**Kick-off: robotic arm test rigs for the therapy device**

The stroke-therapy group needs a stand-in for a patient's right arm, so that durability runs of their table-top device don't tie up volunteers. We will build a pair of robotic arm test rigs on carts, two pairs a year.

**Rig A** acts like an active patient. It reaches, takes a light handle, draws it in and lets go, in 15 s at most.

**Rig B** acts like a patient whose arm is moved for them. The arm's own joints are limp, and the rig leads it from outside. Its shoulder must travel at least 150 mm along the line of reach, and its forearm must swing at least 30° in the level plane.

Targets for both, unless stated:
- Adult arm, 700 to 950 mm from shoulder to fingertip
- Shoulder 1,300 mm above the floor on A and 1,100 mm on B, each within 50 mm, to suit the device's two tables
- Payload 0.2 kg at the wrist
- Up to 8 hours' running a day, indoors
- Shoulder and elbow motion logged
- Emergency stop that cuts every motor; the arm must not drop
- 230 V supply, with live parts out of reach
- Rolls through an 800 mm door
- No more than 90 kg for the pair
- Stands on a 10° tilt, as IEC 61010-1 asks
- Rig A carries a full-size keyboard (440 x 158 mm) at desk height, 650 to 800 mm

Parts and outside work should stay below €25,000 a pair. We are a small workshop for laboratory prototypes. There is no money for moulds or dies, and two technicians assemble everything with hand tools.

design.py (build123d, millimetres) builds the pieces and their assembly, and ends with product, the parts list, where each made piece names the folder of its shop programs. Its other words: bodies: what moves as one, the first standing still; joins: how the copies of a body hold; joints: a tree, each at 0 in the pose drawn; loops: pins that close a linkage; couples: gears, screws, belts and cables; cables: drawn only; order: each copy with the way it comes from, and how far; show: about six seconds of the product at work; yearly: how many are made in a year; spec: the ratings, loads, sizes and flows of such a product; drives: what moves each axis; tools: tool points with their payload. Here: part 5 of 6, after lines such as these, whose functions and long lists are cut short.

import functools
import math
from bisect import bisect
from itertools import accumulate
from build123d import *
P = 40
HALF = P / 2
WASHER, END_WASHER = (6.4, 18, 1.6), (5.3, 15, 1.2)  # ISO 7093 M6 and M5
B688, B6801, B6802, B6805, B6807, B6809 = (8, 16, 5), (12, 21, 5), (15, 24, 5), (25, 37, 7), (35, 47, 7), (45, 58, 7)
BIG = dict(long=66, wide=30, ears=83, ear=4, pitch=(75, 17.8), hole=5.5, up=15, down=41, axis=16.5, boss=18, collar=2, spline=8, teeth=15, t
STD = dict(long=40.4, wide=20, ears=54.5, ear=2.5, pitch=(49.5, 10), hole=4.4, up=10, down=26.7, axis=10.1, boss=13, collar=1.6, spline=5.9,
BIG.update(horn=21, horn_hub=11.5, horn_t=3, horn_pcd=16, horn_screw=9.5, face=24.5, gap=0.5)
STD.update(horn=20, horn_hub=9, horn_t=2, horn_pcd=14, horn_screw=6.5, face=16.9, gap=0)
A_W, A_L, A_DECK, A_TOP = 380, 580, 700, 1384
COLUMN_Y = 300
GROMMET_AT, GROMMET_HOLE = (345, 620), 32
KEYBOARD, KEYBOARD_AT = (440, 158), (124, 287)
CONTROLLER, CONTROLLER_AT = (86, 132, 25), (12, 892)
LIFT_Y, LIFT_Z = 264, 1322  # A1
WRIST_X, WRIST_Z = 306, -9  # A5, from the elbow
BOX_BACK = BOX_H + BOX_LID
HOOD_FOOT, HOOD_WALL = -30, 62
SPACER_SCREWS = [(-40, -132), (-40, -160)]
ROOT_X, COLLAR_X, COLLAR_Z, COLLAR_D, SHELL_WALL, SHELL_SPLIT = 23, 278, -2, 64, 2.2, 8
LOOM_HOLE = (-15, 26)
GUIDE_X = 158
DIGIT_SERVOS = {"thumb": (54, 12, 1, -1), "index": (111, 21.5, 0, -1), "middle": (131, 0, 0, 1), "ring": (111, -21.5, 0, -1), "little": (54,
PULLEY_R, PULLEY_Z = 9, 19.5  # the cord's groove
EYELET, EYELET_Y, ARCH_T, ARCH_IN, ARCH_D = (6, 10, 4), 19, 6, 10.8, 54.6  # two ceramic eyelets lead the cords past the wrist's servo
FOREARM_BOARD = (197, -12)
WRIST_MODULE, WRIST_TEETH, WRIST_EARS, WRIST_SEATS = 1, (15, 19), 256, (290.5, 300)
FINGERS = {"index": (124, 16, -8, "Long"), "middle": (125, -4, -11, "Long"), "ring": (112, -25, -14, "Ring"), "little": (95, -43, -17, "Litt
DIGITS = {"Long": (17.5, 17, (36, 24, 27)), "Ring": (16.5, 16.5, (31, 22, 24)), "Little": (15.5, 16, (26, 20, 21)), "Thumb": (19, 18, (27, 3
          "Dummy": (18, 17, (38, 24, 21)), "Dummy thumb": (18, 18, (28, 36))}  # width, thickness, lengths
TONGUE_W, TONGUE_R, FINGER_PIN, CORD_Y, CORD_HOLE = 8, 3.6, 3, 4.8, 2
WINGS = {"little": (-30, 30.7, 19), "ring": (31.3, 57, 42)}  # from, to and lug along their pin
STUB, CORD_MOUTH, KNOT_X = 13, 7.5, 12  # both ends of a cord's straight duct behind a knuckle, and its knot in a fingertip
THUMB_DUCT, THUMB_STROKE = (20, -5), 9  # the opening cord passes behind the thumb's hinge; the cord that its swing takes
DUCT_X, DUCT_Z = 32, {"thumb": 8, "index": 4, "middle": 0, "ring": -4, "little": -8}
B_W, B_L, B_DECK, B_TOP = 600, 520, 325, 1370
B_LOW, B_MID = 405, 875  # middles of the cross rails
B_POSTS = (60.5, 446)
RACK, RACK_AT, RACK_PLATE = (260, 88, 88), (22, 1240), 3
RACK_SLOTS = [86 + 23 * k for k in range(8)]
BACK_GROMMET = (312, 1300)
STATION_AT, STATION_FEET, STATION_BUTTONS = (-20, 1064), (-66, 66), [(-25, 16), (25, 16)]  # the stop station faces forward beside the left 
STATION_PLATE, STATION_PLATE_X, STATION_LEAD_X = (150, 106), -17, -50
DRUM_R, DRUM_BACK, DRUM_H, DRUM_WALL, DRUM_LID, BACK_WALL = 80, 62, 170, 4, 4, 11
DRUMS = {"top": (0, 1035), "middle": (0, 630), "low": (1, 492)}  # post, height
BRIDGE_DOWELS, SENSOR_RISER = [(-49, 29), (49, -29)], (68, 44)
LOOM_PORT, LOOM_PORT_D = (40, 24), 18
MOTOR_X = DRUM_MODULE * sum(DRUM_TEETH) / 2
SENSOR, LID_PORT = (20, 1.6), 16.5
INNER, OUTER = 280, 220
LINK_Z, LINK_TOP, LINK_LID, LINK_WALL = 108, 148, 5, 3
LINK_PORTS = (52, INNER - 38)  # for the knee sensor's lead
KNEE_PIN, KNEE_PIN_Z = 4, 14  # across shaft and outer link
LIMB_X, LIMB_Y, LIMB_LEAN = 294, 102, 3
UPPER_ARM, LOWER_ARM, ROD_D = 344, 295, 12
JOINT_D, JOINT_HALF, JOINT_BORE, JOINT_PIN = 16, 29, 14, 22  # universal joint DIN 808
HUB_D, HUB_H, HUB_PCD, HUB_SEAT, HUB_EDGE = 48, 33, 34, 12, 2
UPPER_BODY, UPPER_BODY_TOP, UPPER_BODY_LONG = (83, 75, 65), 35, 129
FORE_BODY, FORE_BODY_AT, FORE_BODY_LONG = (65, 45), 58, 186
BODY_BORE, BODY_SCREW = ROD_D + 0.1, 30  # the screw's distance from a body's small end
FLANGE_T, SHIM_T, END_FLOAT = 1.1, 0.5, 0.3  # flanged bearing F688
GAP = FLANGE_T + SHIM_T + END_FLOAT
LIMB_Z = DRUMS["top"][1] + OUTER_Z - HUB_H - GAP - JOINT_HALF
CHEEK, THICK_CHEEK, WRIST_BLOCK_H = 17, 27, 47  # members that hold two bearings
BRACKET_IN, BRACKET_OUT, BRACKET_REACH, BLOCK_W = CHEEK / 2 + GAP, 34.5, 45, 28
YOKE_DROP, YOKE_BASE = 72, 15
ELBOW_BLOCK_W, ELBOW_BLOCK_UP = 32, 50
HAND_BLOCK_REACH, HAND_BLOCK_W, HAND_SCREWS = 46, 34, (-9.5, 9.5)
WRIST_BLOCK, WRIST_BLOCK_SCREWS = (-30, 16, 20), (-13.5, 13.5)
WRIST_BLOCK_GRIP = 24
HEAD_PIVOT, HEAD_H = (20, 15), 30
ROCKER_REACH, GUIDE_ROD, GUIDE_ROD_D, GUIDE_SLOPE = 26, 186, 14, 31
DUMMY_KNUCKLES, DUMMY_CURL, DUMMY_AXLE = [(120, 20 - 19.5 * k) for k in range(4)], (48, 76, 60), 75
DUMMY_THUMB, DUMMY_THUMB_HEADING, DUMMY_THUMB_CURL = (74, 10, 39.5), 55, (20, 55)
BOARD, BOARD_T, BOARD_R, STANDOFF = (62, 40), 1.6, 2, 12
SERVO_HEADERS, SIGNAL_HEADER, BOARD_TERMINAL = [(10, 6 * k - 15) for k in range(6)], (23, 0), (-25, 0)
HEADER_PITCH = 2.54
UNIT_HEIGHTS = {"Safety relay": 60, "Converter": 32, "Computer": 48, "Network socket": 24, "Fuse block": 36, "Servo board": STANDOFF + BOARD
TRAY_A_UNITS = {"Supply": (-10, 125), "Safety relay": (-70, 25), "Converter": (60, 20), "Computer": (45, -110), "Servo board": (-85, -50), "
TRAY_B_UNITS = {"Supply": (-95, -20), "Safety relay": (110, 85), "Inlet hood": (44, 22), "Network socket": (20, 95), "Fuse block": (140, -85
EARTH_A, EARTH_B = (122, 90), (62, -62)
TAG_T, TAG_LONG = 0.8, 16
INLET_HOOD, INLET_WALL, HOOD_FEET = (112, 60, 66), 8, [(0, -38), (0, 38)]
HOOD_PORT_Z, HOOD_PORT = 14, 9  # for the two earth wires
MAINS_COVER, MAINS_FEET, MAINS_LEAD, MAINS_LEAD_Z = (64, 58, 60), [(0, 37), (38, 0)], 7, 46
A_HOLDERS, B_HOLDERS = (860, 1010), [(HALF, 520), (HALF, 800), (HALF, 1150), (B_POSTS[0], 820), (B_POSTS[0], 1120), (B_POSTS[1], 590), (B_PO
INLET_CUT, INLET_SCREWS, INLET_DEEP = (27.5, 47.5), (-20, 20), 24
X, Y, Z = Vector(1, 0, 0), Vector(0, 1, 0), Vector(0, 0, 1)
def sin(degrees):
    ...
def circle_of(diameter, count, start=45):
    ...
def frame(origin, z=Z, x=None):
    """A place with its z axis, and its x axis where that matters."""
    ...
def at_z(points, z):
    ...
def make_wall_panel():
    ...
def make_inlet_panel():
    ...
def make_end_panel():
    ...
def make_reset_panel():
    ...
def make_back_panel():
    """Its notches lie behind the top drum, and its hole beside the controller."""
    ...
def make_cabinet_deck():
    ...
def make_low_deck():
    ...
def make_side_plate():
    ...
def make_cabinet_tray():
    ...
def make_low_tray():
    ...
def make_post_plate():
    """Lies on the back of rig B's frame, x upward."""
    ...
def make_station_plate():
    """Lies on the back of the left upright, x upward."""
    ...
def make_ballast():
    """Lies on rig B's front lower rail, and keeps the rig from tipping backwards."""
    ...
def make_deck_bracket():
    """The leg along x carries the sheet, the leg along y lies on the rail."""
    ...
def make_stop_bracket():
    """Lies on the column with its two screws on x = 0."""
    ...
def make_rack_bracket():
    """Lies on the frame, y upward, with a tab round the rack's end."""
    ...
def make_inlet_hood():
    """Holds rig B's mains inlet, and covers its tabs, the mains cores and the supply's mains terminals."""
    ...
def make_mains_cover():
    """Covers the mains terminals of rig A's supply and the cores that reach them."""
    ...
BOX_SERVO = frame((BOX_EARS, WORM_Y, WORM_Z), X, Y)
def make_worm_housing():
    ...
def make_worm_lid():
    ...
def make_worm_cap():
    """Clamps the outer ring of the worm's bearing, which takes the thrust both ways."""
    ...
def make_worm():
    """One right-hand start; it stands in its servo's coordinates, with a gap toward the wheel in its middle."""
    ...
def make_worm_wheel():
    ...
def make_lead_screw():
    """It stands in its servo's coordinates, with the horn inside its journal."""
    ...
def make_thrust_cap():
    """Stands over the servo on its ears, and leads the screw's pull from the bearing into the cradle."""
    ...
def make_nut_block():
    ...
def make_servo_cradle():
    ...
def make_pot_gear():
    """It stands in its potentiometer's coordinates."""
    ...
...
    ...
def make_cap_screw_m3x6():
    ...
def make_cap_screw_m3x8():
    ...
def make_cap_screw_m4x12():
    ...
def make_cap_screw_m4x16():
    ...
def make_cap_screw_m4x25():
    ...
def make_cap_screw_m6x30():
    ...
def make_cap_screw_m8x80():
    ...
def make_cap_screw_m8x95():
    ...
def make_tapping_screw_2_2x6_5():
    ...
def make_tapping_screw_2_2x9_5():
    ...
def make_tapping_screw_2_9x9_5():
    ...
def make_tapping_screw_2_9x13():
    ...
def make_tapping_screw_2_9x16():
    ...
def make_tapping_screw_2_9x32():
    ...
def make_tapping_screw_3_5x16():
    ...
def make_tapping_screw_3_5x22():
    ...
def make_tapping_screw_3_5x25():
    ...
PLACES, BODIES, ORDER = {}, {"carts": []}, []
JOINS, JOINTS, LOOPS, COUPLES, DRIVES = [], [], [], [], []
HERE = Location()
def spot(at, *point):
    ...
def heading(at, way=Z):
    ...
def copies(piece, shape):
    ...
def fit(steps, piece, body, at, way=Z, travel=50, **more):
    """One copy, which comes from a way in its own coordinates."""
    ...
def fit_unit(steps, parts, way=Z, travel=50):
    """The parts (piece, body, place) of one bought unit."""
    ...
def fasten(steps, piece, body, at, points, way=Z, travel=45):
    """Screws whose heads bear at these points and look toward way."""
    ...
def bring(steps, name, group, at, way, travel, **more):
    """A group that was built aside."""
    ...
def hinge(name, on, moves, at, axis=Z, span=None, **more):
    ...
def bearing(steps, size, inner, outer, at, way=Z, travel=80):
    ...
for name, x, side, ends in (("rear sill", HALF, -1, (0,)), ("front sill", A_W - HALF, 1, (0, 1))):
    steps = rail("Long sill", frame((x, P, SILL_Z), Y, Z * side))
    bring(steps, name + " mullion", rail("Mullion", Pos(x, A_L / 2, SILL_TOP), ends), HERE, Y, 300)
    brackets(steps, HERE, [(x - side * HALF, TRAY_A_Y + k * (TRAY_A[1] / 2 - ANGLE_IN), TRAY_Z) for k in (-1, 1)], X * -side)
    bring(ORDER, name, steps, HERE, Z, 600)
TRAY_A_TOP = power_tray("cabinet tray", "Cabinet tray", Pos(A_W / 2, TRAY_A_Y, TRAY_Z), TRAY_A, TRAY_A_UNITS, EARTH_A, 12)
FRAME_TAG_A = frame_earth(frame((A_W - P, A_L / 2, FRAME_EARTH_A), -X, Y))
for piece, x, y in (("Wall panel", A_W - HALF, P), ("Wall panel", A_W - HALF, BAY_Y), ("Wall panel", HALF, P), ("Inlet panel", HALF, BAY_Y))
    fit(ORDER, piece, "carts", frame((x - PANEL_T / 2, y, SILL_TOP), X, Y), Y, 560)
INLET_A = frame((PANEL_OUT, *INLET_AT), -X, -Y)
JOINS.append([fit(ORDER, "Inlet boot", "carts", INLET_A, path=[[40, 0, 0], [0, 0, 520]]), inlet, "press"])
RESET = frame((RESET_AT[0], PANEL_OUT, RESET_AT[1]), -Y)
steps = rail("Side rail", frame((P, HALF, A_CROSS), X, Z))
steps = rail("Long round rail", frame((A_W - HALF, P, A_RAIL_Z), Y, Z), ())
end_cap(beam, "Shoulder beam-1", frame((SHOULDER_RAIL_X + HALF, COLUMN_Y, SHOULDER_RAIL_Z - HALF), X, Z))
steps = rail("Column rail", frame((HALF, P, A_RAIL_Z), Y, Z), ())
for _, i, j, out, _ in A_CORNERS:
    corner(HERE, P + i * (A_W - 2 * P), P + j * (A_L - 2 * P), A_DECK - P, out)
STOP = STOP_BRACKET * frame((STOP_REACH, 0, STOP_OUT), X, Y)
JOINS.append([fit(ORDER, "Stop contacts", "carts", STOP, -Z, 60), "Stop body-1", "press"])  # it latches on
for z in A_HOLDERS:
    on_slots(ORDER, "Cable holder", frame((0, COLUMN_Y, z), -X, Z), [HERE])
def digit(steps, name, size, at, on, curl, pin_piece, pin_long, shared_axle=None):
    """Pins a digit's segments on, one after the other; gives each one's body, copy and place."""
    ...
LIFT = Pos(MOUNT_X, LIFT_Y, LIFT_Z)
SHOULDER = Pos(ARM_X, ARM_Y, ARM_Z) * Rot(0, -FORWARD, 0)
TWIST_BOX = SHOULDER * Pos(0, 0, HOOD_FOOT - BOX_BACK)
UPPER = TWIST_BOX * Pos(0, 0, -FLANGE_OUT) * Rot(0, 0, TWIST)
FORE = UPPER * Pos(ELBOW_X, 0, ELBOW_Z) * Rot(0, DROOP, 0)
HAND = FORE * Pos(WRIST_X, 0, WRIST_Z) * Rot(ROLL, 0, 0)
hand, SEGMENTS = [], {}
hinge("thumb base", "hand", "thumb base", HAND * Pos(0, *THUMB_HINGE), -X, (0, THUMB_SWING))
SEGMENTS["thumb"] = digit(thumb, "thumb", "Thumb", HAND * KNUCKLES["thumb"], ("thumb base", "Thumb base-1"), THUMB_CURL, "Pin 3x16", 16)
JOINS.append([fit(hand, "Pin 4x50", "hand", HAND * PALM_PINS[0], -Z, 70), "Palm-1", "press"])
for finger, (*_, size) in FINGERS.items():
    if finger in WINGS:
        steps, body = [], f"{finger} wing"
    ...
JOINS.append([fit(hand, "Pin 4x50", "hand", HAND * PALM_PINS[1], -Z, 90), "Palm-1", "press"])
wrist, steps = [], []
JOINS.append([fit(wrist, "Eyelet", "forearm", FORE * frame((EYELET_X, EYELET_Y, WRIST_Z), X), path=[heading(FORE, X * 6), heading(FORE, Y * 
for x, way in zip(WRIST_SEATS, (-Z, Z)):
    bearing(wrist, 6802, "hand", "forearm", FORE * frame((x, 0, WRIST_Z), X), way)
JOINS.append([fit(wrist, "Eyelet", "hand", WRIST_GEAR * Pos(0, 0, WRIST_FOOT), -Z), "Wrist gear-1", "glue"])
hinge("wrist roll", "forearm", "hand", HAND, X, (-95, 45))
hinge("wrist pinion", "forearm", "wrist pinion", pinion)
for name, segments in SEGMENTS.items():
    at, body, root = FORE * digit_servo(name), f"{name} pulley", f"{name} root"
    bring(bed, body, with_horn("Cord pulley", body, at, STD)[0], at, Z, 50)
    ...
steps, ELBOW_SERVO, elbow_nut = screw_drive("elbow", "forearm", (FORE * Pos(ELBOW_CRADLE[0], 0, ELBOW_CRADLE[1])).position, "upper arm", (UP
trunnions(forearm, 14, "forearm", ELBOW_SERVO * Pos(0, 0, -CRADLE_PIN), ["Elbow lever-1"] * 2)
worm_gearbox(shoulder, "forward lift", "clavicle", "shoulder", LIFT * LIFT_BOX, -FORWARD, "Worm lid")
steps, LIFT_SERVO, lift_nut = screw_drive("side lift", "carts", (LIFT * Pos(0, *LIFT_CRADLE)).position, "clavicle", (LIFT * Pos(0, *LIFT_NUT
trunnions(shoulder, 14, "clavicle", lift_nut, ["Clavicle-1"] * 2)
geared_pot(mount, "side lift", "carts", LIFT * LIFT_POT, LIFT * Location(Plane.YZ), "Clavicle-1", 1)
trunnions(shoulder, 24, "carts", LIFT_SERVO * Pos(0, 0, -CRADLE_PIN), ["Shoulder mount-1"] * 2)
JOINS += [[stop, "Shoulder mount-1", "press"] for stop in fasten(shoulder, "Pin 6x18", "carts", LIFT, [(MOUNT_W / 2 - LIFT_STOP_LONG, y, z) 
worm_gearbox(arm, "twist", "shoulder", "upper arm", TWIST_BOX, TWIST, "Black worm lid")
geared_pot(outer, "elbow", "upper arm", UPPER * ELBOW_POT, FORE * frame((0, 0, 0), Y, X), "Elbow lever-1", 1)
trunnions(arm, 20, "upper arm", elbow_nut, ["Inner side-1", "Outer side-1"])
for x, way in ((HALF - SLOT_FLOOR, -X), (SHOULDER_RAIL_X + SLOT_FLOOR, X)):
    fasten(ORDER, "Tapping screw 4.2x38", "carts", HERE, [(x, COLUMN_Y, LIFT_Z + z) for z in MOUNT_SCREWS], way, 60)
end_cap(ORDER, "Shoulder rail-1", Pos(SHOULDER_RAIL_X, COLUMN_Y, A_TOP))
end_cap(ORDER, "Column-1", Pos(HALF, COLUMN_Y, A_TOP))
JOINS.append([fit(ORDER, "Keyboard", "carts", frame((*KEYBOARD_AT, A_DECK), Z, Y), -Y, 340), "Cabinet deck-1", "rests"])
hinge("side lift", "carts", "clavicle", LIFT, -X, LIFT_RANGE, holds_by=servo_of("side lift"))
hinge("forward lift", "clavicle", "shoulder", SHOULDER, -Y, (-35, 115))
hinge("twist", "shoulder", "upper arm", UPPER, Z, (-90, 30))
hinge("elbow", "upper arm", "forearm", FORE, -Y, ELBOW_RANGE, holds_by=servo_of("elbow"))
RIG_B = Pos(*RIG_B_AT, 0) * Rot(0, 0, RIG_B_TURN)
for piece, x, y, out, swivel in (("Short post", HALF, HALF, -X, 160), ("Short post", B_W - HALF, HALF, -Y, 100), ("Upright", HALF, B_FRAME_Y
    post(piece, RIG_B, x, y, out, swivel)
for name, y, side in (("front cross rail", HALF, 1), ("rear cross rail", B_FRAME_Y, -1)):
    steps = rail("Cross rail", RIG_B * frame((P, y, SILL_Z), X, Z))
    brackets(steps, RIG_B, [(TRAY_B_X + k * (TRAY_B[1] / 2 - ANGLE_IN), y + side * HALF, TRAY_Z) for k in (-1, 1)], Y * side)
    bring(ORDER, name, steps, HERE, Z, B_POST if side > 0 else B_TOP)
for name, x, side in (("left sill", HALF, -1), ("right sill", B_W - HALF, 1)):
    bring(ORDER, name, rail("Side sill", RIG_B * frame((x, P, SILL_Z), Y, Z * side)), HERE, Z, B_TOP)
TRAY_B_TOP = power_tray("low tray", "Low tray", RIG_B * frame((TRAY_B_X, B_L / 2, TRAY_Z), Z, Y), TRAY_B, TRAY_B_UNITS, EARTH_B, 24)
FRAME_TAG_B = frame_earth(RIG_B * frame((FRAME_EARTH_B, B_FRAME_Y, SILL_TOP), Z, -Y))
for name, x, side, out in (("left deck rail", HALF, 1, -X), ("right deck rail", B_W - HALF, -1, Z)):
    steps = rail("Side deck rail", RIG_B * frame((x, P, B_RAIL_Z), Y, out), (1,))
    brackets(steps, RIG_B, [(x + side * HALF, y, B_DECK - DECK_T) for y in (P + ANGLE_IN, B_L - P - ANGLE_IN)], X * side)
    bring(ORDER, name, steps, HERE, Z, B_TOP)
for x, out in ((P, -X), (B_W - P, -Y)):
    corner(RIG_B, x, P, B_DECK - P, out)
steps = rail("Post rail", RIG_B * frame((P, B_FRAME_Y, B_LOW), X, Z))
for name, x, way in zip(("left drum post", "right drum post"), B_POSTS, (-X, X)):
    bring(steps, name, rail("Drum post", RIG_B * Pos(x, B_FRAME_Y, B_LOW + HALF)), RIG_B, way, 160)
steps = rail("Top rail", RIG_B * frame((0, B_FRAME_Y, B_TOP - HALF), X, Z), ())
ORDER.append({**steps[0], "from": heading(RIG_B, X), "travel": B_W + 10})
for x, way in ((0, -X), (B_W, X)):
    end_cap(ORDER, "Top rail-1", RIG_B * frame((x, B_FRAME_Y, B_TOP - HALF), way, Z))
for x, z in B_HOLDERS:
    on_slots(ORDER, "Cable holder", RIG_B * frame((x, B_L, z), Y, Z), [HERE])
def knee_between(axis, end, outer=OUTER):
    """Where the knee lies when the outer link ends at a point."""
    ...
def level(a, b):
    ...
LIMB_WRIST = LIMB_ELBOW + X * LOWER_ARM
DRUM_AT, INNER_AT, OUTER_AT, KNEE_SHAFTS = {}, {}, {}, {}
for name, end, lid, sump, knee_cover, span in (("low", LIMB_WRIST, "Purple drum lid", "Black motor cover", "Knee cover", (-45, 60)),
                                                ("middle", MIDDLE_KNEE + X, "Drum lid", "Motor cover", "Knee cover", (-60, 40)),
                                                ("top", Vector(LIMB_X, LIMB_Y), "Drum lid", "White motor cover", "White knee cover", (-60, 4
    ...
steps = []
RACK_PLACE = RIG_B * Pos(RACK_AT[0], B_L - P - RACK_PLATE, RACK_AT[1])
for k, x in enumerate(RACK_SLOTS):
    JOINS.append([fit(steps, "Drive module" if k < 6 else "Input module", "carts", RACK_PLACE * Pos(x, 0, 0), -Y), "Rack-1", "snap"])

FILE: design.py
# ---- Rig B: the limb

def bearing_pair(steps, at, thick, inner, outer):
    """Two flanged bearings in a member that lies under the face at."""
    for face in (at, at * frame((0, 0, -thick), -Z)):
        bearing(steps, 688, inner, outer, face * Pos(0, 0, FLANGE_T - B688[2]))


def pivot(steps, at, thick, body, way=X):
    """A shim, and the shoulder screw that passes the bearings into the next member."""
    fit(steps, "Shim", body, at * Pos(0, 0, -thick - GAP), way, 30)
    fit(steps, f"Shoulder screw 8x{thick + 3}", body, at * Pos(0, 0, FLANGE_T), travel=thick + 20)


LIMB_SHOULDER = RIG_B * Pos(LIMB_X, LIMB_Y, LIMB_Z)
LIMB_UPPER = LIMB_SHOULDER * Rot(0, LIMB_LEAN, 0)
ELBOW_B, WRIST_B = RIG_B * Pos(LIMB_ELBOW), RIG_B * Pos(LIMB_WRIST) * Rot(0, 0, 180)
HUB = OUTER_AT["top"] * Pos(OUTER, 0, 0)
YOKE_FACE, ELBOW_FACE, ROLL_FACE = frame((0, -YOKE_IN - CHEEK, 0), -Y, Z), frame((0, CHEEK / 2, 0), Y, -Z), frame((BRACKET_REACH - CHEEK, 0, 0), -X, Z)
ROCKER = RIG_B * frame(ROD_PIVOT, -ROD_WAY, Y.cross(-ROD_WAY))
PITCH_FACE = OUTER_AT["middle"] * frame((HEAD_PIVOT[0], THICK_CHEEK / 2, HEAD_PIVOT[1]), Y, Z)
ELBOW_SWIVEL, WRIST_SWIVEL = (at * frame((0, 0, -YOKE_DROP - GAP - high), -Z, X) for at, high in ((ELBOW_B, THICK_CHEEK), (WRIST_B, WRIST_BLOCK_H)))

for name, piece, long in (("top", "Shoulder link", 40), ("middle", "Knee head", 26), ("low", "Wrist link", 40)):
    body, at = f"{name} outer link", OUTER_AT[name]
    member = fit(ORDER, piece, body, at)
    cross_pin = fit(ORDER, f"Pin 4x{long}", body, at * frame((0, long / 2, KNEE_PIN_Z), -Y))
    JOINS += [[cross_pin, member, "press"], [cross_pin, KNEE_SHAFTS[name], "press"]]
bearing_pair(ORDER, PITCH_FACE, THICK_CHEEK, "rocker", "middle outer link")
at = OUTER_AT["low"] * Pos(OUTER, 0, LOW_SCREW_Z - WRIST_BLOCK_SCREW_Z)
fit(ORDER, "Wrist block", "low outer link", at, X)
fasten(ORDER, "Tapping screw 4.2x38", "low outer link", at, [(WRIST_BLOCK[0] + WRIST_BLOCK_GRIP, y, WRIST_BLOCK_SCREW_Z) for y in WRIST_BLOCK_SCREWS], X, 70)
bearing_pair(ORDER, WRIST_SWIVEL, WRIST_BLOCK_H, "wrist yoke", "low outer link")

limb, steps, lower, dummy = [], [], [], []
fit(limb, "Elbow block", "limb upper arm", LIMB_UPPER * Pos(0, 0, -UPPER_ARM))
fit(limb, "Upper rod", "limb upper arm", LIMB_UPPER * Pos(0, 0, ELBOW_BLOCK_UP - UPPER_ARM))
fit(lower, "Elbow bracket", "limb forearm", ELBOW_B)
fit(lower, "Fore rod", "limb forearm", ELBOW_B * frame((BRACKET_REACH, 0, 0), X))
for group, piece, body, at, way in ((limb, "Lower body", "limb upper arm", LIMB_UPPER * Pos(0, 0, -UPPER_BODY_TOP - 2 * UPPER_BODY_LONG), Z),
                                    (limb, "Upper body", "limb upper arm", LIMB_UPPER * Pos(0, 0, -UPPER_BODY_TOP - UPPER_BODY_LONG), Z),
                                    (lower, "Fore body", "limb forearm", ELBOW_B * frame((FORE_BODY_AT + FORE_BODY_LONG, 0, 0), -X, Z), -Z)):
    fit(group, piece, body, at, way, 300)
    fasten(group, "Set screw M6x16", body, at, [(0, ROD_D / 2 + 16, BODY_SCREW)], Y)
lower_fork = LIMB_UPPER * frame((0, 0, 0), -Z, Y)
forks = fit_unit(limb, [("Joint fork", "limb upper arm", lower_fork), ("Joint cross", "joint cross", LIMB_UPPER), ("Joint fork", "shoulder spindle", LIMB_SHOULDER)], -Z)
JOINS.append([fit(limb, "Cross pin", "limb upper arm", lower_fork * frame((-8, 0, JOINT_PIN), X)), forks[0], "press"])
fit(steps, "Shoulder hub", "top outer link", HUB)
bearing_pair(steps, HUB, HUB_H, "shoulder spindle", "top outer link")
fit(steps, "Shoulder spindle", "shoulder spindle", LIMB_SHOULDER * Pos(0, 0, JOINT_PIN - SPINDLE_PIN), travel=60)
fit(steps, "Shim", "shoulder spindle", LIMB_SHOULDER * Pos(0, 0, JOINT_HALF), -Z)
bring(ORDER, "shoulder hub", steps, HERE, -Z, 30)
fasten(ORDER, "Tapping screw 3.5x25", "top outer link", HUB, at_z(circle_of(HUB_PCD, 4), -HUB_SEAT), -Z, 70)

bearing_pair(limb, ELBOW_B * ELBOW_FACE, CHEEK, "limb forearm", "limb upper arm")
steps = []
fit(steps, "Wrist bracket", "limb wrist", WRIST_B)
bearing_pair(steps, WRIST_B * ROLL_FACE, CHEEK, "limb forearm", "limb wrist")
bring(lower, "wrist bracket", steps, RIG_B, X, 40)
pivot(lower, WRIST_B * ROLL_FACE, CHEEK, "limb forearm")
DUMMY = RIG_B * Pos(LIMB_WRIST)
fit(dummy, "Hand block", "limb hand", DUMMY)
fit(dummy, "Dummy palm", "limb hand", DUMMY, X)
fasten(dummy, "Cap screw M4x16", "limb hand", DUMMY, [(HAND_BLOCK_REACH + 8, 0, z) for z in HAND_SCREWS], X, 25)
for name, root in zip(FINGERS, DUMMY_ROOTS):
    digit(dummy, f"limb {name}", "Dummy", DUMMY * root, ("limb hand", "Dummy palm-1"), DUMMY_CURL, "Pin 3x16", 16, "Knuckle axle-1")
middle = (DUMMY_ROOTS[0].position + DUMMY_ROOTS[-1].position) / 2
JOINS.append([fit(dummy, "Knuckle axle", "limb hand", DUMMY * Pos(middle - Z * DUMMY_AXLE / 2), -Z, 90), "Dummy palm-1", "press"])
digit(dummy, "limb thumb", "Dummy thumb", DUMMY * DUMMY_THUMB_ROOT, ("limb hand", "Dummy palm-1"), DUMMY_THUMB_CURL, "Pin 3x16", 16)
bring(lower, "limb hand", dummy, RIG_B, X, 60)
fasten(lower, "Clamp washer", "limb wrist", DUMMY, [(0, -BRACKET_IN, 0)], -Y)
fasten(lower, "Cap screw M6x30", "limb wrist", DUMMY, [(0, -BRACKET_IN - WASHER[2], 0)], -Y)
bring(limb, "limb forearm", lower, RIG_B, -Z, 60)
pivot(limb, ELBOW_B * ELBOW_FACE, CHEEK, "limb forearm")
bring(ORDER, "limb", limb, RIG_B, -Z, JOINT_BORE, path=[[0, 0, -JOINT_BORE], heading(RIG_B, Y * -200)])
JOINS.append([fit(ORDER, "Cross pin", "shoulder spindle", LIMB_SHOULDER * frame((-8, 0, JOINT_PIN), X)), forks[2], "press"])

steps = []
fit(steps, "Yoke", "wrist yoke", WRIST_B)
bearing_pair(steps, WRIST_B * YOKE_FACE, CHEEK, "limb wrist", "wrist yoke")
bring(ORDER, "wrist yoke", steps, RIG_B, Y, 90)
pivot(ORDER, WRIST_SWIVEL, WRIST_BLOCK_H, "wrist yoke", -X)
pivot(ORDER, WRIST_B * YOKE_FACE, CHEEK, "limb wrist")

guide, steps, rocker = [], [], []
fit(guide, "Guide block", "guide rod", ELBOW_B * Pos(0, 0, -YOKE_DROP - GAP))
bearing_pair(guide, ELBOW_SWIVEL, THICK_CHEEK, "elbow yoke", "guide rod")
fit(guide, "Guide rod", "guide rod", ROCKER * Pos(0, 0, -CHEEK / 2 - GAP - GUIDE_ROD))
fit(rocker, "Rocker", "rocker", ROCKER)
bearing_pair(rocker, ROCKER * Pos(0, 0, CHEEK / 2), CHEEK, "guide rod", "rocker")
bring(guide, "rocker", rocker, ROCKER, Z, 30)
pivot(guide, ROCKER * Pos(0, 0, CHEEK / 2), CHEEK, "guide rod")
fit(steps, "Yoke", "elbow yoke", ELBOW_B)
bearing_pair(steps, ELBOW_B * YOKE_FACE, CHEEK, "limb forearm", "elbow yoke")
bring(guide, "elbow yoke", steps, HERE, Z, 40)
pivot(guide, ELBOW_SWIVEL, THICK_CHEEK, "elbow yoke")
bring(ORDER, "elbow guide", guide, RIG_B, -Y, 150)
pivot(ORDER, PITCH_FACE, THICK_CHEEK, "rocker")
pivot(ORDER, ELBOW_B * YOKE_FACE, CHEEK, "limb forearm")

hinge("limb swivel", "top outer link", "shoulder spindle", LIMB_SHOULDER)
hinge("limb forward", "shoulder spindle", "joint cross", LIMB_SHOULDER, -Y, (-40, 45))
hinge("limb sideways", "joint cross", "limb upper arm", LIMB_UPPER, -X, (-40, 40))
hinge("limb elbow", "limb upper arm", "limb forearm", ELBOW_B, -Y, (-91, 27))
hinge("limb roll", "limb forearm", "limb wrist", ELBOW_B, X)
hinge("limb hand", "limb wrist", "limb hand", DUMMY, -Y, (-45, 118), holds_by=["Wrist bracket-1", "Hand block-1"])
hinge("wrist yoke", "low outer link", "wrist yoke", WRIST_B)
hinge("rocker", "middle outer link", "rocker", PITCH_FACE)
hinge("guide rod", "rocker", "guide rod", ROCKER)
hinge("elbow yoke", "guide rod", "elbow yoke", ELBOW_B)
LOOPS += [{"between": bodies, "at": spot(at * YOKE_FACE, 0, 0, z), "axis": heading(at, Y)}  # one for each of a yoke's two bearings
          for bodies, at in ((["wrist yoke", "limb wrist"], WRIST_B), (["elbow yoke", "limb forearm"], ELBOW_B)) for z in (0, -CHEEK)]


def from_the_ground(body="carts"):
    """The joints, each after the one that carries it."""
    return [each for joint in JOINTS if joint["on"] == body for each in (joint, *from_the_ground(joint["moves"]))]


# ======== Cables and cords

CABLES = []
FUSE_WAYS = (24, 8, -8, -24)  # the link bar joins the inlets of the first three


def cable(d, colour, *runs, bend=4):
    """Each run (body, place, corner, corner, ...) lies fast on its body, with bends of so many diameters; between two runs the cable hangs free."""
    through = []
    for body, at, *corners in runs:
        points = [Vector(spot(at, *corner)) for corner in corners]
        legs = [b - a for a, b in zip(points, points[1:])]
        wanted = [0, *[bend * d * math.tan(math.radians(a.get_angle(b)) / 2) for a, b in zip(legs, legs[1:])], 0]
        room = [min(1, leg.length / max(a + b, 1e-6)) for leg, a, b in zip(legs, wanted, wanted[1:])]
        back = [0, *[w * min(a, b) for w, a, b in zip(wanted[1:], room, room[1:])], 0]
        for k, leg in enumerate(legs):
            way = leg.normalized()
            for point in (points[k] + way * back[k], points[k + 1] - way * back[k + 1]):
                if not through or (point - Vector(through[-1][1])).length > 0.3:
                    through.append([body, [round(v, 2) for v in point], [round(v, 3) for v in way]])
    CABLES.append({"d": d, "finish": f"{colour} plastic", "through": through})


def terminal(units, k, high):
    """The way up from the supply's terminal k: 4 live, 3 neutral, 2 earth, the others the output."""
    x, y = units["Supply"][0] + 99, units["Supply"][1] + 9.5 * k
    return (x, y, 18), (x, y, high)


def on_top(units, name, x, y, high):
    """The way up from a terminal on top of a unit."""
    x, y = units[name][0] + x, units[name][1] + y
    return (x, y, UNIT_HEIGHTS[name]), (x, y, high)


def earth_bond(tray_top, stud, frame_tag):
    """From the second tag on a tray's earth stud to the frame."""
    start = [spot(tray_top, stud[0], stud[1] - TAG_LONG - out, TAG_T + 2.5) for out in (0, 30)]
    cable(2.8, "green", ("carts", HERE, *start, *[spot(frame_tag, TAG_LONG + out, 0, 2.5) for out in (25, 0)]))


def servo_lead(servo, end, y=0, out=5):
    """The way out of a servo's case: end 1 is under the output, end -1 away from it."""
    x = servo["axis"] - (servo["long"] if end < 0 else 0)
    return (x, y, 6 - servo["down"]), (x + end * out, y, 6 - servo["down"])


# ---- Rig A: in the cabinet

def in_cabinet(*points):
    return [spot(TRAY_A_TOP, *point) for point in points]


def cabinet_unit(name, x, y, high=95):
    return in_cabinet(*on_top(TRAY_A_UNITS, name, x, y, high))


def out_of_cabinet(i, j, top):
    """Through the grommet in lane i, j, and up behind the column."""
    y, z, x = GROMMET_AT[0] + 5.5 * i, GROMMET_AT[1] + 6 * j, -16 + 6 * j
    return (60 - 6 * j, y, 330), (60 + 6 * j, y, z), (x, y, z), (x, y - 6, top)


sheath = Vector(TRAY_A_UNITS["Mains cover"][0] - MAINS_COVER[0] / 2 + 5, TRAY_A_UNITS["Mains cover"][1], MAINS_LEAD_Z)
cable(MAINS_LEAD, "black", ("carts", HERE, *[spot(INLET_A, 0, 0, -z) for z in (INLET_DEEP, 90)], *in_cabinet(sheath - X * 50, sheath)))
for k, colour in ((4, "brown"), (3, "blue")):
    cable(2.8, colour, ("carts", TRAY_A_TOP, sheath, *terminal(TRAY_A_UNITS, k, MAINS_LEAD_Z)[::-1]))
tag = Vector(EARTH_A[0], EARTH_A[1] + TAG_LONG, 2.5)
for x, y, *start in ((tag.X + 1.6, 182, sheath), (tag.X - 1.6, 165, *terminal(TRAY_A_UNITS, 2, MAINS_LEAD_Z))):
    cable(2.8, "green", ("carts", TRAY_A_TOP, *start, (x, y, MAINS_LEAD_Z), (x, y, HOOD_PORT_Z), (x, 130, HOOD_PORT_Z), tag + Y * 10, tag))
earth_bond(TRAY_A_TOP, EARTH_A, FRAME_TAG_A)
cable(7, "red", ("carts", HERE, *in_cabinet(*terminal(TRAY_A_UNITS, -4, 105)), *cabinet_unit("Fuse block", FUSE_WAYS[0], -12, 105)[::-1]))
cable(7, "red", ("carts", HERE, *cabinet_unit("Fuse block", FUSE_WAYS[0], 12, 120), *cabinet_unit("Safety relay", 24, 12, 120)[::-1]))
cable(4.5, "red", ("carts", HERE, *cabinet_unit("Converter", 20, -25, 135), *cabinet_unit("Fuse block", FUSE_WAYS[3], -12, 135)[::-1]))
cable(7, "red", ("carts", HERE, *cabinet_unit("Safety relay", 24, -12), *cabinet_unit("Converter", -20, 10)[::-1]))
cable(7, "red", ("carts", HERE, *cabinet_unit("Converter", -20, -25, 75), *cabinet_unit("Servo board", *BOARD_TERMINAL, 75)[::-1]))
cable(4, "black", ("carts", HERE, *cabinet_unit("Fuse block", FUSE_WAYS[1], 12, 145), *cabinet_unit("Computer", 45, 45)[::-1]))
for x in (-3, 3):
    cable(2, "grey", ("carts", HERE, *cabinet_unit("Safety relay", x - 24, -12, 150), spot(RESET, x, 0, -80), spot(RESET, x, 0, -30)), bend=10)

# ---- Rig A: stop button, controller and keyboard

for colour, i, x in (("red", -1.7, -4), ("purple", -0.9, 4)):
    end, out = spot(STOP, 8, x, -26), spot(STOP, 48, x, -26)
    cable(2, colour, ("carts", HERE, *cabinet_unit("Safety relay", -20 + x, 12), *out_of_cabinet(i, 1, out[2]), out, end), bend=8)
CONTROLLER_SIDE = Vector(CONTROLLER_AT[0] - CONTROLLER[0] / 2, COLUMN_Y - HALF - 10, CONTROLLER_AT[1])
for d, start, i, z in ((4, cabinet_unit("Fuse block", FUSE_WAYS[2], 12, 135), -1.5, -45), (4, cabinet_unit("Computer", -45, 45), -0.5, -25), (5, cabinet_unit("Servo board", *SIGNAL_HEADER, 120), 0.5, -5)):
    plug = CONTROLLER_SIDE + Z * z
    cable(d, "black", ("carts", HERE, *start, *out_of_cabinet(i, -1, plug.Z - 25), plug - X * 17, plug), bend=3.3)
plug = Vector(KEYBOARD_AT[0] - KEYBOARD[1] / 2, 450, A_DECK + 14)
cable(3.2, "black", ("carts", HERE, *cabinet_unit("Computer", -30, 45), *out_of_cabinet(1.6, 1, A_DECK + 85), plug + (-45, -25, 55), plug + (-32, 0, 0), plug), bend=14)

# ---- Rig A: leads of the four large servos, of their potentiometers, and of the forearm

POT_LEAD = (0, -17.5, -3.5), (0, -21, -3.5)
SPACER_HOLE = Vector(SPACER_SCREWS[0][0], 0, (SPACER_SCREWS[0][1] + SPACER_SCREWS[1][1]) / 2)


def outlet(header):
    return cabinet_unit("Servo board", *SERVO_HEADERS[header], 105 + 5 * header)


def arm_lead(start, i, j, top, *more):
    """Out of the cabinet, and up through the column's two holders."""
    *way, (x, y, z) = out_of_cabinet(i, j, A_DECK + P)
    return ("carts", HERE, *start, *way, (x, y, z), *[(x, COLUMN_Y + 5.5 * i, high) for high in (A_HOLDERS[0] - HALF, top)], *more)


def through_spacer(y, z):
    return ("upper arm", UPPER, SPACER_HOLE + (-9, y, z), SPACER_HOLE + (7, y, z))


cable(3, "white", arm_lead(outlet(0), 1.5, -1, LIFT_Z - 270, (-22, 347, LIFT_Z - 215), (-22, 347, LIFT_Z - 190)), ("side lift cradle", LIFT_SERVO, (-75, 0, -60), *servo_lead(BIG, -1, out=22)[::-1]))
cable(3, "white", arm_lead(outlet(1), -1.6, 0, LIFT_Z - 95, *[spot(LIFT * LIFT_BOX * BOX_SERVO, *point) for point in servo_lead(BIG, 1, out=30)[::-1]]), bend=6)
cable(2.6, "#b0605a", arm_lead(outlet(2), -0.7, 0, LIFT_Z - 150, (-10, 250, LIFT_Z - 150), (25, 200, LIFT_Z - 250)),
      ("shoulder", HERE, (48, 150, LIFT_Z - 290), (35, 85, LIFT_Z - 310), *[spot(TWIST_BOX * BOX_SERVO, *point) for point in servo_lead(BIG, -1, -5, 30)[::-1]]), bend=10)


def into_forearm(lane, *end):
    way = (ROOT_X - 7, *LOOM_HOLE), (39, *LOOM_HOLE), (54, -25, 20), (85, -31, COLLAR_Z), (146, -31, COLLAR_Z)
    return ("forearm", FORE, *[Vector(point) + Z * lane for point in way], *end)


def down_the_arm(d, start, y, z, last):
    """From the top of the column in a loop round the shoulder, and through the upper arm's spacer."""
    cable(d, "white", (*start, (-30 - y, 270, LIFT_Z - 20)), ("shoulder", TWIST_BOX, (-98 - z, 30 + y, 30), (-98 - z, 30 + y, 5)), through_spacer(y - 2.5, z), last, bend=3.3)


board_x, signal_x = (FOREARM_BOARD[0] + x for x, _ in (BOARD_TERMINAL, SIGNAL_HEADER))
plug = CONTROLLER_SIDE + Z * 40
down_the_arm(3, arm_lead(outlet(3), 0.3, 0, LIFT_Z - 20), 5, 3.5, ("elbow cradle", ELBOW_SERVO, *servo_lead(BIG, 1, -3)[::-1]))
down_the_arm(4.5, arm_lead(cabinet_unit("Fuse block", FUSE_WAYS[3], 12, 125), 1.4, 0, LIFT_Z - 20), 0, -2.5, into_forearm(0, (160, -8, COLLAR_Z), (board_x, -8, COLLAR_Z)))
down_the_arm(2.6, ("carts", HERE, plug, plug - X * 15, (-22, COLUMN_Y - 6, A_HOLDERS[1] - 10), (-22, COLUMN_Y - 6, LIFT_Z - 20)), 0, 2.5,
             into_forearm(3.7, (160, -8, 4.5), (168, -8, 4.5), (186, 9, 4.5), (signal_x, 9, COLLAR_Z), (signal_x, FOREARM_BOARD[1] + BOARD_T + 1, COLLAR_Z)))

cable(2, "white", ("carts", LIFT * LIFT_POT, *POT_LEAD[:1], (0, -25, -3.5), (-12, -40, 4), (-12, -112, 4), (115, -125, 30)), ("side lift cradle", LIFT_SERVO, *servo_lead(BIG, -1, -6, 14)[::-1]))
cable(2, "white", ("clavicle", LIFT * LIFT_BOX, (0, 17.5, BOX_BACK + 3.5), (0, 32, BOX_BACK + 3.5), (-80, 70, BOX_BACK), *[spot(BOX_SERVO, *point) for point in servo_lead(BIG, 1, 6, 17)[::-1]]))
cable(2, "#b0605a", ("shoulder", SHOULDER, (0, 17.5, HOOD_FOOT + 3.5), (0, 21, HOOD_FOOT + 4.5), (-4, 30, -14), (-75, 30, -14), (-92, -30, -24),
                     *[Vector(spot(BOX_SERVO, *point)) + Z * (HOOD_FOOT - BOX_BACK) for point in servo_lead(BIG, -1, 5, 18)[::-1]]), bend=5)
cable(2, "white", ("upper arm", UPPER * ELBOW_POT, *POT_LEAD[:1], (0, -30, -3.5), (-40, -12, -24), (-85, -40, -20), (-10, -90, 5), (42, -45, 31), (42, 6, 31)),
      ("elbow cradle", ELBOW_SERVO, *servo_lead(BIG, 1, 4)[::-1]), bend=18)


# ---- Rig A: each potentiometer's wiper is tapped at its servo, and led back beside the servo's lead to the controller

def angle_lead(k, top, *more):
    plug, y = CONTROLLER_SIDE + Z * (32 - 5 * k), COLUMN_Y - 3 + 2 * k
    return ("carts", HERE, plug, plug - X * (20 + 2 * k), (-26, y, A_HOLDERS[1] - 10), (-26, y, top), *more)


cable(1.6, "white", angle_lead(0, LIFT_Z - 146, (-13, 248, LIFT_Z - 146), (22, 198, LIFT_Z - 248)),
      ("shoulder", HERE, (46, 150, LIFT_Z - 288), (35, 88, LIFT_Z - 307), *[spot(TWIST_BOX * BOX_SERVO, *point) for point in servo_lead(BIG, -1, -2, 27)[::-1]]), bend=15)
cable(1.6, "white", angle_lead(1, LIFT_Z - 99, *[spot(LIFT * LIFT_BOX * BOX_SERVO, *point) for point in servo_lead(BIG, 1, -3, 33)[::-1]]), bend=11)
down_the_arm(1.6, angle_lead(2, LIFT_Z - 20), 6, -2, ("elbow cradle", ELBOW_SERVO, *servo_lead(BIG, 1, 1)[::-1]))
cable(1.6, "white", angle_lead(3, LIFT_Z - 270, (-26, 347, LIFT_Z - 215), (-26, 347, LIFT_Z - 190)), ("side lift cradle", LIFT_SERVO, (-75, -3, -57), *servo_lead(BIG, -1, -3, 22)[::-1]))


# ---- Rig A: leads and cords in the forearm

def small_servo_lead(header, *way):
    """Ground, supply and pulse lie side by side, and end on the three pins of a header."""
    x, y = SERVO_HEADERS[header]
    for k, colour in zip((-1, 0, 1), ("brown", "red", "orange")):
        cable(1, colour, ("forearm", FORE, *[Vector(point) + Z * k for point in way], *[spot(FOREARM_BOARD_AT, x + HEADER_PITCH * k, y, high) for high in (18, BOARD_T + 1)]))


for name, lane, k in (("index", 13, 0), ("thumb", 10, 1), ("middle", 6, 2), ("little", -11, 4), ("ring", -14, 5)):
    x, z, step, way = DIGIT_SERVOS[name]
    start = [spot(digit_servo(name), *point) for point in servo_lead(STD, way, out=4)]
    under = [(97, -27, lane), (146, -27, lane)] if step else [(152, -17, lane)]
    small_servo_lead(k, *start, *under, (166, -7, lane), (186, 6, lane))
small_servo_lead(3, (WRIST_EARS - STD["down"], 6, COLLAR_Z - SERVO_HEADERS[3][1]))

for name, segments in SEGMENTS.items():
    lengths = DIGITS["Thumb" if name == "thumb" else FINGERS[name][3]][2]
    for side in (-1, 1):
        (x, z, *_), (y, eye), (start, end) = DIGIT_SERVOS[name], cord_eye(name, side), duct(name, side)
        lane = side * 1.2, DUCT_Z[name] / 4
        bunch = [(x, y + side * 0.35, WRIST_Z + DUCT_Z[name] / 6) for x, y in ((ARCH_X, EYELET_Y - 1.8), (EYELET_X + 3, EYELET_Y - 1.8), (COLLAR_X + 1, 1.8), (COLLAR_X + 6, 1.8))]
        # Both cords are nylon, 2.4 N for each mm of stretch: a finger that is blocked wide open asks half of its servo's stall torque, and one on a handle a quarter.
        # The opening cord is tied 10 short, so it stays taut as the digit shuts.
        # The opening cord lies half a turn round the pulley before its knot; it starts at the tangent here
        runs = [(f"{name} pulley", FORE, (x, y, z + side * (PULLEY_R + 0.4)), (x + 1, y, z + side * (PULLEY_R + 0.4))),
                ("forearm", FORE, (GUIDE_X - 9, y, eye), (GUIDE_X - 2, y, eye), *bunch)]
        if name == "thumb":
            way = ((21, 16.4, 8.8), (21, 15.6, 14)) if side > 0 else ((*THUMB_DUCT, 7), (*THUMB_DUCT, 27))  # over the window's rim, or through the duct
            runs += [("hand", HAND, (10, *lane), (17, *lane), *way), ("thumb base", HAND * KNUCKLES[name], (-35, side * CORD_Y, 0), (-6, side * CORD_Y, 0))]
        else:
            near, way = (KNUCKLES[name] * Pos(-6, side * CORD_Y, 0)).position, (end - start).normalized()
            runs += [("hand", HAND, (10, *lane), (17, *lane), start - way * 3, start + way * 20), (f"{name} wing" if name in WINGS else "hand", HAND, end - way * 4, end, near)]
        for (body, _, at), long in zip(segments, lengths):
            runs.append((body, at, (6, side * CORD_Y, 0), (KNOT_X if body.endswith("tip") else long - 6, side * CORD_Y, 0)))
        cable(0.7, "white", *runs)

# ---- Rig B: on the tray

def on_low_tray(*points):
    return [spot(RIG_B.inverse() * TRAY_B_TOP, *point) for point in points]


def on_rack(*points):
    return [spot(RIG_B.inverse() * RACK_PLACE, *point) for point in points]


def inlet_tab(y, z):
    x0, y0 = TRAY_B_UNITS["Inlet hood"]
    return Vector(x0 + INLET_HOOD[0] / 2 - INLET_DEEP, y0 + y, z)


for k, colour, y, z in ((4, "brown", 7, 48), (3, "blue", -7, 54)):
    cable(2.8, colour, ("carts", TRAY_B_TOP, inlet_tab(y, z), *terminal(TRAY_B_UNITS, k, z)[::-1]))
tag, tab = Vector(EARTH_B[0], EARTH_B[1] + TAG_LONG, 2.5), inlet_tab(0, HOOD_PORT_Z)
for x, *start in ((tag.X + 1.6, tab), (tag.X - 1.6, *terminal(TRAY_B_UNITS, 2, 42), (40, tab.Y + 8, 42))):
    cable(2.8, "green", ("carts", TRAY_B_TOP, *start, (x, tab.Y, tab.Z), (x, -16, tab.Z), tag + Y * 10, tag))
earth_bond(TRAY_B_TOP, EARTH_B, FRAME_TAG_B)

# ---- Rig B: up the frame to the controller

BEHIND = B_L + 11


def up_the_frame(x, top):
    return (x + 60, BEHIND - 60, 235), (x + 60, BEHIND, 235), (x, BEHIND, B_LOW), (x, BEHIND, top)


cable(5, "black", ("carts", RIG_B, *on_low_tray(*on_top(TRAY_B_UNITS, "Fuse block", FUSE_WAYS[0], 12, 97)), *up_the_frame(23, RACK_AT[1] + 30), *on_rack((-38, 51, 30), (-30, -112, 38), (56, -140, 12), (56, -98, 19))))
cable(6, "red", ("carts", TRAY_B_TOP, *terminal(TRAY_B_UNITS, -4, 80), *on_top(TRAY_B_UNITS, "Fuse block", FUSE_WAYS[1], -12, 80)[::-1]))
cable(6, "red", ("carts", TRAY_B_TOP, *on_top(TRAY_B_UNITS, "Fuse block", FUSE_WAYS[1], 12, 110), *on_top(TRAY_B_UNITS, "Safety relay", -24, -12, 110)[::-1]))
cable(6, "black", ("carts", RIG_B, *on_low_tray(*on_top(TRAY_B_UNITS, "Safety relay", 24, 12, 97)), *up_the_frame(29, RACK_AT[1] + 10),
                   *on_rack((-38, 51, 10), (-24, -112, 10), (RACK_SLOTS[0], -150, 2), (RACK_SLOTS[0], -104, 17))))
cable(4, "grey", ("carts", RIG_B, *on_low_tray(*on_top(TRAY_B_UNITS, "Safety relay", 24, -12, 97)), *up_the_frame(11, STATION_AT[1]), *[(STATION_LEAD_X, y, STATION_AT[1]) for y in (BEHIND + 12, B_L)]))
cable(4.5, "#2f7fd0", ("carts", RIG_B, *on_low_tray(*on_top(TRAY_B_UNITS, "Network socket", 0, 0, 97)), *up_the_frame(17, B_TOP - 80), (38, BEHIND, B_TOP + 14), (38, B_L - 60, B_TOP + 14), *on_rack((8, -140, 80), (22, -118, 59), (22, -77, 59))), bend=5)
for k, (a, b) in enumerate(zip(RACK_SLOTS, RACK_SLOTS[1:6])):
    for colour, z in (("red", 14), ("blue", 20)):
        cable(2.4, colour, ("carts", RACK_PLACE, (a, -101, z + 12), (a, -126 - 4 * (k % 2), z + 12), (b, -126 - 4 * (k % 2), z), (b, -101, z)), bend=7)

# ---- Rig B: from the controller to each drum's two motors and two angle sensors

for n, name in enumerate(DRUMS):
    drum, link = DRUM_AT[name], INNER_AT[name]
    port = (RIG_B.inverse() * drum).position + Vector(LOOM_PORT[0], DRUM_BACK, LOOM_PORT[1])
    down = B_POSTS[DRUMS[name][0]] - 5  # behind the drum's post

    def to_drum(start, lane, x, z, *inside):
        """Through the back panel's grommet, down behind the frame and in at the drum's port."""
        hole, inlet, y = Vector(BACK_GROMMET[0] + lane[0], B_L - P, BACK_GROMMET[1] + lane[1]), port + (x, 0, z), BEHIND + 5 * n + (z < 0) * 3
        return ("carts", RIG_B, *start, hole - Y * 12, (hole.X, y, hole.Z), (down + x, y, hole.Z - 120), (down + x, y, inlet.Z + 50), (inlet.X, y, inlet.Z), inlet - Y * 22, *[spot(RIG_B.inverse() * drum, *point) for point in inside])

    def from_drive(k):
        x = RACK_SLOTS[2 * n + k]
        return on_rack((x, -114, 64), (x, -138, 64), (x + 6, -132, 100), (205 + 5 * (2 * n + k), -62 - 5 * n, 130 - 5 * k), (RACK[0] + 22 + 5 * n, -42, 104 - 6 * k)), (5.5 * n - 5.5, 7 - 5 * k)

    def from_input(k):
        x, z = RACK_SLOTS[6 + k], 14 + 6 * n
        return on_rack((x, -101, z), (x, -120 - 4 * n, z), (x - 12, -120 - 4 * n, -10 - 3 * k), (RACK[0] + 18 + 3 * n, -50, -10 - 3 * k)), (4 * n - 4, -4 - 3 * k)

    cable(4, "black", to_drum(*from_drive(0), -3, 3, (20, 12, 27), (20, 8, -22), (MOTOR_X - 10, 0, -22)), bend=3.3)
    cable(4, "black", to_drum(*from_drive(1), 3, 3, (27, 14, 27), (27, 14, -2)), (f"{name} inner link", link, (0, 0, -4), (0, 0, 4)), bend=3.3)
    cable(2, ("red", "purple", "yellow")[n], to_drum(*from_input(0), 3, -3, (*SENSOR_RISER, 21), (*SENSOR_RISER, 156), (0, LID_PORT, 156), (0, LID_PORT, DRUM_H + 2.8), (0, 5, DRUM_H + 2.8)), bend=3.1)
    cable(2, ("white", "orange", "red")[n], to_drum(*from_input(1), -3, -3, (-28, 34, 14), (-30, -22, 14)),
          (f"{name} inner link", link, (LINK_PORTS[0], 0, LINK_Z - 8), *[(x, 0, LINK_Z + 8) for x in LINK_PORTS], *[(x, 0, KNEE_SENSOR_Z + 2.8) for x in (LINK_PORTS[1], INNER - 8)]), bend=3.1)


# ======== The rigs at work

def limb_at(x, y, swing):
    """Joint angles that shift rig B's shoulder by x, y and swing the level forearm about it."""
    shoulder, move = Vector(LIMB_X, LIMB_Y, LIMB_Z), {}
    for name, end in (("top", shoulder), ("middle", LIMB_ELBOW), ("low", LIMB_WRIST)):
        axis, knee = ((RIG_B.inverse() * at[name]).position for at in (DRUM_AT, OUTER_AT))
        goal = shoulder + (x, y, 0) + (end - shoulder).rotate(Axis.Z, swing)
        bent = knee_between(axis, goal, level(knee, end).length)
        move[f"{name} drum"] = round(level(axis, knee).get_signed_angle(level(axis, bent), Z), 3)
        move[f"{name} knee"] = round(level(knee, end).get_signed_angle(level(bent, goal), Z) - move[f"{name} drum"], 3)
    return move


ARM_AXES = ("side lift", "forward lift", "twist", "elbow", "wrist roll", *(f"{name} root" for name in DIGIT_SERVOS))
OPEN, SHUT = (0,) * 5, (18, 52, 52, 52, 52)
EXERCISE = [  # seconds; rig B's shift and swing; rig A's axes. Its worms reach 11.5 degrees a second and its nuts 10 mm, which they give under load
    (0, (0, 0, 0), (0, 0, 0, 0, 0, *OPEN)),
    (4.8, (90, 15, -18), (30, 35, -35, -24, -80, *OPEN)),  # reach
    (1.2, (45, -10, -14), (30, 35, -35, -24, -80, *SHUT)),  # take the handle
    (4.8, (-100, 35, 20), (0, 0, 0, 0, 0, *SHUT)),  # draw it in
    (1.2, (0, 0, 0), (0, 0, 0, 0, 0, *OPEN)),  # let go
]


def show(tick=0.15):
    """Rig B's six motors share one limb, so they follow the path together in short steps."""
    steps = []
    for (_, *start), (seconds, *end) in zip(EXERCISE, EXERCISE[1:]):
        count = round(seconds / tick)
        for k in range(1, count + 1):
            guided, angles = ([a + (b - a) * sin(90 * k / count) ** 2 for a, b in zip(*pair)] for pair in zip(start, end))
            steps.append({"move": {**{axis: round(angle, 2) for axis, angle in zip(ARM_AXES, angles)}, **limb_at(*guided)}, "seconds": tick, "steady": True})
    return steps


if __name__ == "__main__":
    assembly = Compound(children=[
        *copies("Corner post", make_corner_post()),  # Corner post
        *copies("Front post", make_front_post()),  # Front post
        *copies("Rear post", make_rear_post()),  # Rear post
        *copies("Long sill", make_long_sill()),  # Long sill
        *copies("Short sill", make_short_sill()),  # Short sill
        *copies("Side rail", make_side_rail()),  # Side rail
        *copies("Mullion", make_mullion()),  # Mullion
        *copies("Long round rail", make_long_round_rail()),  # Long round rail
        *copies("Short round rail", make_short_round_rail()),  # Short round rail
        *copies("Column rail", make_column_rail()),  # Column rail
        *copies("Column", make_column()),  # Column
        *copies("Shoulder beam", make_shoulder_beam()),  # Shoulder beam
        *copies("Shoulder rail", make_shoulder_rail()),  # Shoulder rail
        *copies("Short post", make_short_post()),  # Short post
        *copies("Upright", make_upright()),  # Upright
        *copies("Cross rail", make_cross_rail()),  # Cross rail
        *copies("Post rail", make_post_rail()),  # Post rail
        *copies("Side sill", make_side_sill()),  # Side sill
        *copies("Front deck rail", make_front_deck_rail()),  # Front deck rail
        *copies("Side deck rail", make_side_deck_rail()),  # Side deck rail
        *copies("Drum post", make_drum_post()),  # Drum post
        *copies("Upper post", make_upper_post()),  # Upper post
        *copies("Top rail", make_top_rail()),  # Top rail
        *copies("Wall panel", make_wall_panel()),  # Wall panel
        *copies("Inlet panel", make_inlet_panel()),  # Inlet panel
        *copies("End panel", make_end_panel()),  # End panel
        *copies("Reset panel", make_reset_panel()),  # Reset panel
        *copies("Back panel", make_back_panel()),  # Back panel
        *copies("Cabinet deck", make_cabinet_deck()),  # Cabinet deck
        *copies("Low deck", make_low_deck()),  # Low deck
        *copies("Side plate", make_side_plate()),  # Side plate
        *copies("Cabinet tray", make_cabinet_tray()),  # Cabinet tray
        *copies("Low tray", make_low_tray()),  # Low tray
        *copies("Stop bracket", make_stop_bracket()),  # Stop bracket
        *copies("Rack bracket", make_rack_bracket()),  # Rack bracket
        *copies("Post plate", make_post_plate()),  # Post plate
        *copies("Station plate", make_station_plate()),  # Station plate
        *copies("Ballast", make_ballast()),  # Ballast
        *copies("Deck bracket", make_deck_bracket()),  # Deck bracket
        *copies("Inlet hood", make_inlet_hood()),  # Inlet hood
        *copies("Mains cover", make_mains_cover()),  # Mains cover
        *copies("Shoulder mount", make_shoulder_mount()),  # Shoulder mount
        *copies("Clavicle", make_clavicle()),  # Clavicle
        *copies("Shoulder hood", make_shoulder_hood()),  # Shoulder hood
        *copies("Worm housing", make_worm_housing()),  # Worm housing
        *copies("Worm lid", make_worm_lid()),  # Worm lid
        *copies("Worm cap", make_worm_cap()),  # Worm cap
        *copies("Worm", make_worm()),  # Worm
        *copies("Worm wheel", make_worm_wheel()),  # Worm wheel
        *copies("Forearm shell", make_forearm_shell()),  # Forearm shell
        *copies("Forearm cover", make_forearm_cover()),  # Forearm cover
        *copies("Servo bed", make_servo_bed()),  # Servo bed
        *copies("Cord guide", make_cord_guide()),  # Cord guide
        *copies("Cord pulley", make_cord_pulley()),  # Cord pulley
        *copies("Wrist collar", make_wrist_collar()),  # Wrist collar
        *copies("Wrist pinion", make_wrist_pinion()),  # Wrist pinion
        *copies("Palm", make_palm()),  # Palm
        *copies("Ring wing", make_ring_wing()),  # Ring wing
        *copies("Little wing", make_little_wing()),  # Little wing
        *copies("Thumb base", make_thumb_base()),  # Thumb base
        *copies("Dummy palm", make_dummy_palm()),  # Dummy palm
        *copies("Black worm lid", make_worm_lid()),  # Black worm lid
        *copies("Lead screw", make_lead_screw()),  # Lead screw
        *copies("Thrust cap", make_thrust_cap()),  # Thrust cap
        *copies("Nut block", make_nut_block()),  # Nut block
        *copies("Servo cradle", make_servo_cradle()),  # Servo cradle
        *copies("Pot gear", make_pot_gear()),  # Pot gear
        *copies("Elbow lever", make_elbow_lever()),  # Elbow lever
        *copies("Arm base", make_arm_base()),  # Arm base
        *copies("Outer side", make_outer_side()),  # Outer side
        *copies("Inner side", make_inner_side()),  # Inner side
        *copies("Arm spacer", make_arm_spacer()),  # Arm spacer
        *copies("Long root", make_long_root()),  # Long root
        *copies("Long middle", make_long_middle()),  # Long middle
        *copies("Long tip", make_long_tip()),  # Long tip
        *copies("Ring root", make_ring_root()),  # Ring root
        *copies("Ring middle", make_ring_middle()),  # Ring middle
        *copies("Ring tip", make_ring_tip()),  # Ring tip
        *copies("Little root", make_little_root()),  # Little root
        *copies("Little middle", make_little_middle()),  # Little middle
        *copies("Little tip", make_little_tip()),  # Little tip
        *copies("Thumb root", make_thumb_root()),  # Thumb root
        *copies("Thumb tip", make_thumb_tip()),  # Thumb tip
        *copies("Dummy root", make_dummy_root()),  # Dummy root
        *copies("Dummy middle", make_dummy_middle()),  # Dummy middle
        *copies("Dummy tip", make_dummy_tip()),  # Dummy tip
        *copies("Dummy thumb root", make_dummy_thumb_root()),  # Dummy thumb root
        *copies("Dummy thumb tip", make_dummy_thumb_tip()),  # Dummy thumb tip
        *copies("Lintel", make_lintel()),  # Lintel
        *copies("Sensor boss", make_sensor_boss()),  # Sensor boss
        *copies("Drum", make_drum()),  # Drum
        *copies("Bridge", make_bridge()),  # Bridge
        *copies("Gear guard", make_gear_guard()),  # Gear guard
        *copies("Window lip", make_window_lip()),  # Window lip
        *copies("Drum lid", make_drum_lid()),  # Drum lid
        *copies("Purple drum lid", make_drum_lid()),  # Purple drum lid
        *copies("Motor cover", make_motor_cover()),  # Motor cover
        *copies("White motor cover", make_motor_cover()),  # White motor cover
        *copies("Knee cover", make_knee_cover()),  # Knee cover
        *copies("White knee cover", make_knee_cover()),  # White knee cover
        *copies("Black motor cover", make_motor_cover()),  # Black motor cover
        *copies("Inner link", make_inner_link()),  # Inner link
        *copies("Hub lid", make_hub_lid()),  # Hub lid
        *copies("Knee lid", make_knee_lid()),  # Knee lid
        *copies("Shoulder link", make_shoulder_link()),  # Shoulder link
        *copies("Wrist link", make_wrist_link()),  # Wrist link
        *copies("Drum gear", make_drum_gear()),  # Drum gear
        *copies("Drum pinion", make_drum_pinion()),  # Drum pinion
        *copies("Knee shaft", make_knee_shaft()),  # Knee shaft
        *copies("Shoulder spindle", make_shoulder_spindle()),  # Shoulder spindle
        *copies("Knee head", make_knee_head()),  # Knee head
        *copies("Rocker", make_rocker()),  # Rocker
        *copies("Wrist block", make_wrist_block()),  # Wrist block
        *copies("Yoke", make_yoke()),  # Yoke
        *copies("Wrist bracket", make_wrist_bracket()),  # Wrist bracket
        *copies("Hand block", make_hand_block()),  # Hand block
        *copies("Shoulder hub", make_shoulder_hub()),  # Shoulder hub
        *copies("Wrist gear", make_wrist_gear()),  # Wrist gear
        *copies("Guide rod", make_guide_rod()),  # Guide rod
        *copies("Guide block", make_guide_block()),  # Guide block
        *copies("Elbow bracket", make_elbow_bracket()),  # Elbow bracket
        *copies("Elbow block", make_elbow_block()),  # Elbow block
        *copies("Upper rod", make_upper_rod()),  # Upper rod
        *copies("Fore rod", make_fore_rod()),  # Fore rod
        *copies("Upper body", make_upper_body()),  # Upper body
        *copies("Lower body", make_lower_body()),  # Lower body
        *copies("Fore body", make_fore_body()),  # Fore body
        *copies("Servo board", make_servo_board()),  # Servo board
        *copies("Large servo board", make_servo_board()),  # Large servo board
        *copies("Button screw M8x20", make_button_screw_m8x20()),  # Button screw M8x20
        *copies("Button screw M6x12", make_button_screw_m6x12()),  # Button screw M6x12
        *copies("Button screw M6x14", make_button_screw_m6x14()),  # Button screw M6x14
        *copies("Button screw M6x20", make_button_screw_m6x20()),  # Button screw M6x20
        *copies("Button screw M4x8", make_button_screw_m4x8()),  # Button screw M4x8
        *copies("Button screw M4x6", make_button_screw_m4x6()),  # Button screw M4x6
        *copies("Cap screw M3x6", make_cap_screw_m3x6()),  # Cap screw M3x6
        *copies("Cap screw M3x8", make_cap_screw_m3x8()),  # Cap screw M3x8
        *copies("Cap screw M4x12", make_cap_screw_m4x12()),  # Cap screw M4x12
        *copies("Cap screw M4x16", make_cap_screw_m4x16()),  # Cap screw M4x16
        *copies("Cap screw M4x25", make_cap_screw_m4x25()),  # Cap screw M4x25
        *copies("Cap screw M6x30", make_cap_screw_m6x30()),  # Cap screw M6x30
        *copies("Cap screw M8x80", make_cap_screw_m8x80()),  # Cap screw M8x80
        *copies("Cap screw M8x95", make_cap_screw_m8x95()),  # Cap screw M8x95
        *copies("Tapping screw 2.2x6.5", make_tapping_screw_2_2x6_5()),  # Tapping screw 2.2x6.5
        *copies("Tapping screw 2.2x9.5", make_tapping_screw_2_2x9_5()),  # Tapping screw 2.2x9.5
        *copies("Tapping screw 2.9x9.5", make_tapping_screw_2_9x9_5()),  # Tapping screw 2.9x9.5
        *copies("Tapping screw 2.9x13", make_tapping_screw_2_9x13()),  # Tapping screw 2.9x13
        *copies("Tapping screw 2.9x16", make_tapping_screw_2_9x16()),  # Tapping screw 2.9x16
        *copies("Tapping screw 2.9x32", make_tapping_screw_2_9x32()),  # Tapping screw 2.9x32
        *copies("Tapping screw 3.5x16", make_tapping_screw_3_5x16()),  # Tapping screw 3.5x16
        *copies("Tapping screw 3.5x22", make_tapping_screw_3_5x22()),  # Tapping screw 3.5x22
        *copies("Tapping screw 3.5x25", make_tapping_screw_3_5x25()),  # Tapping screw 3.5x25
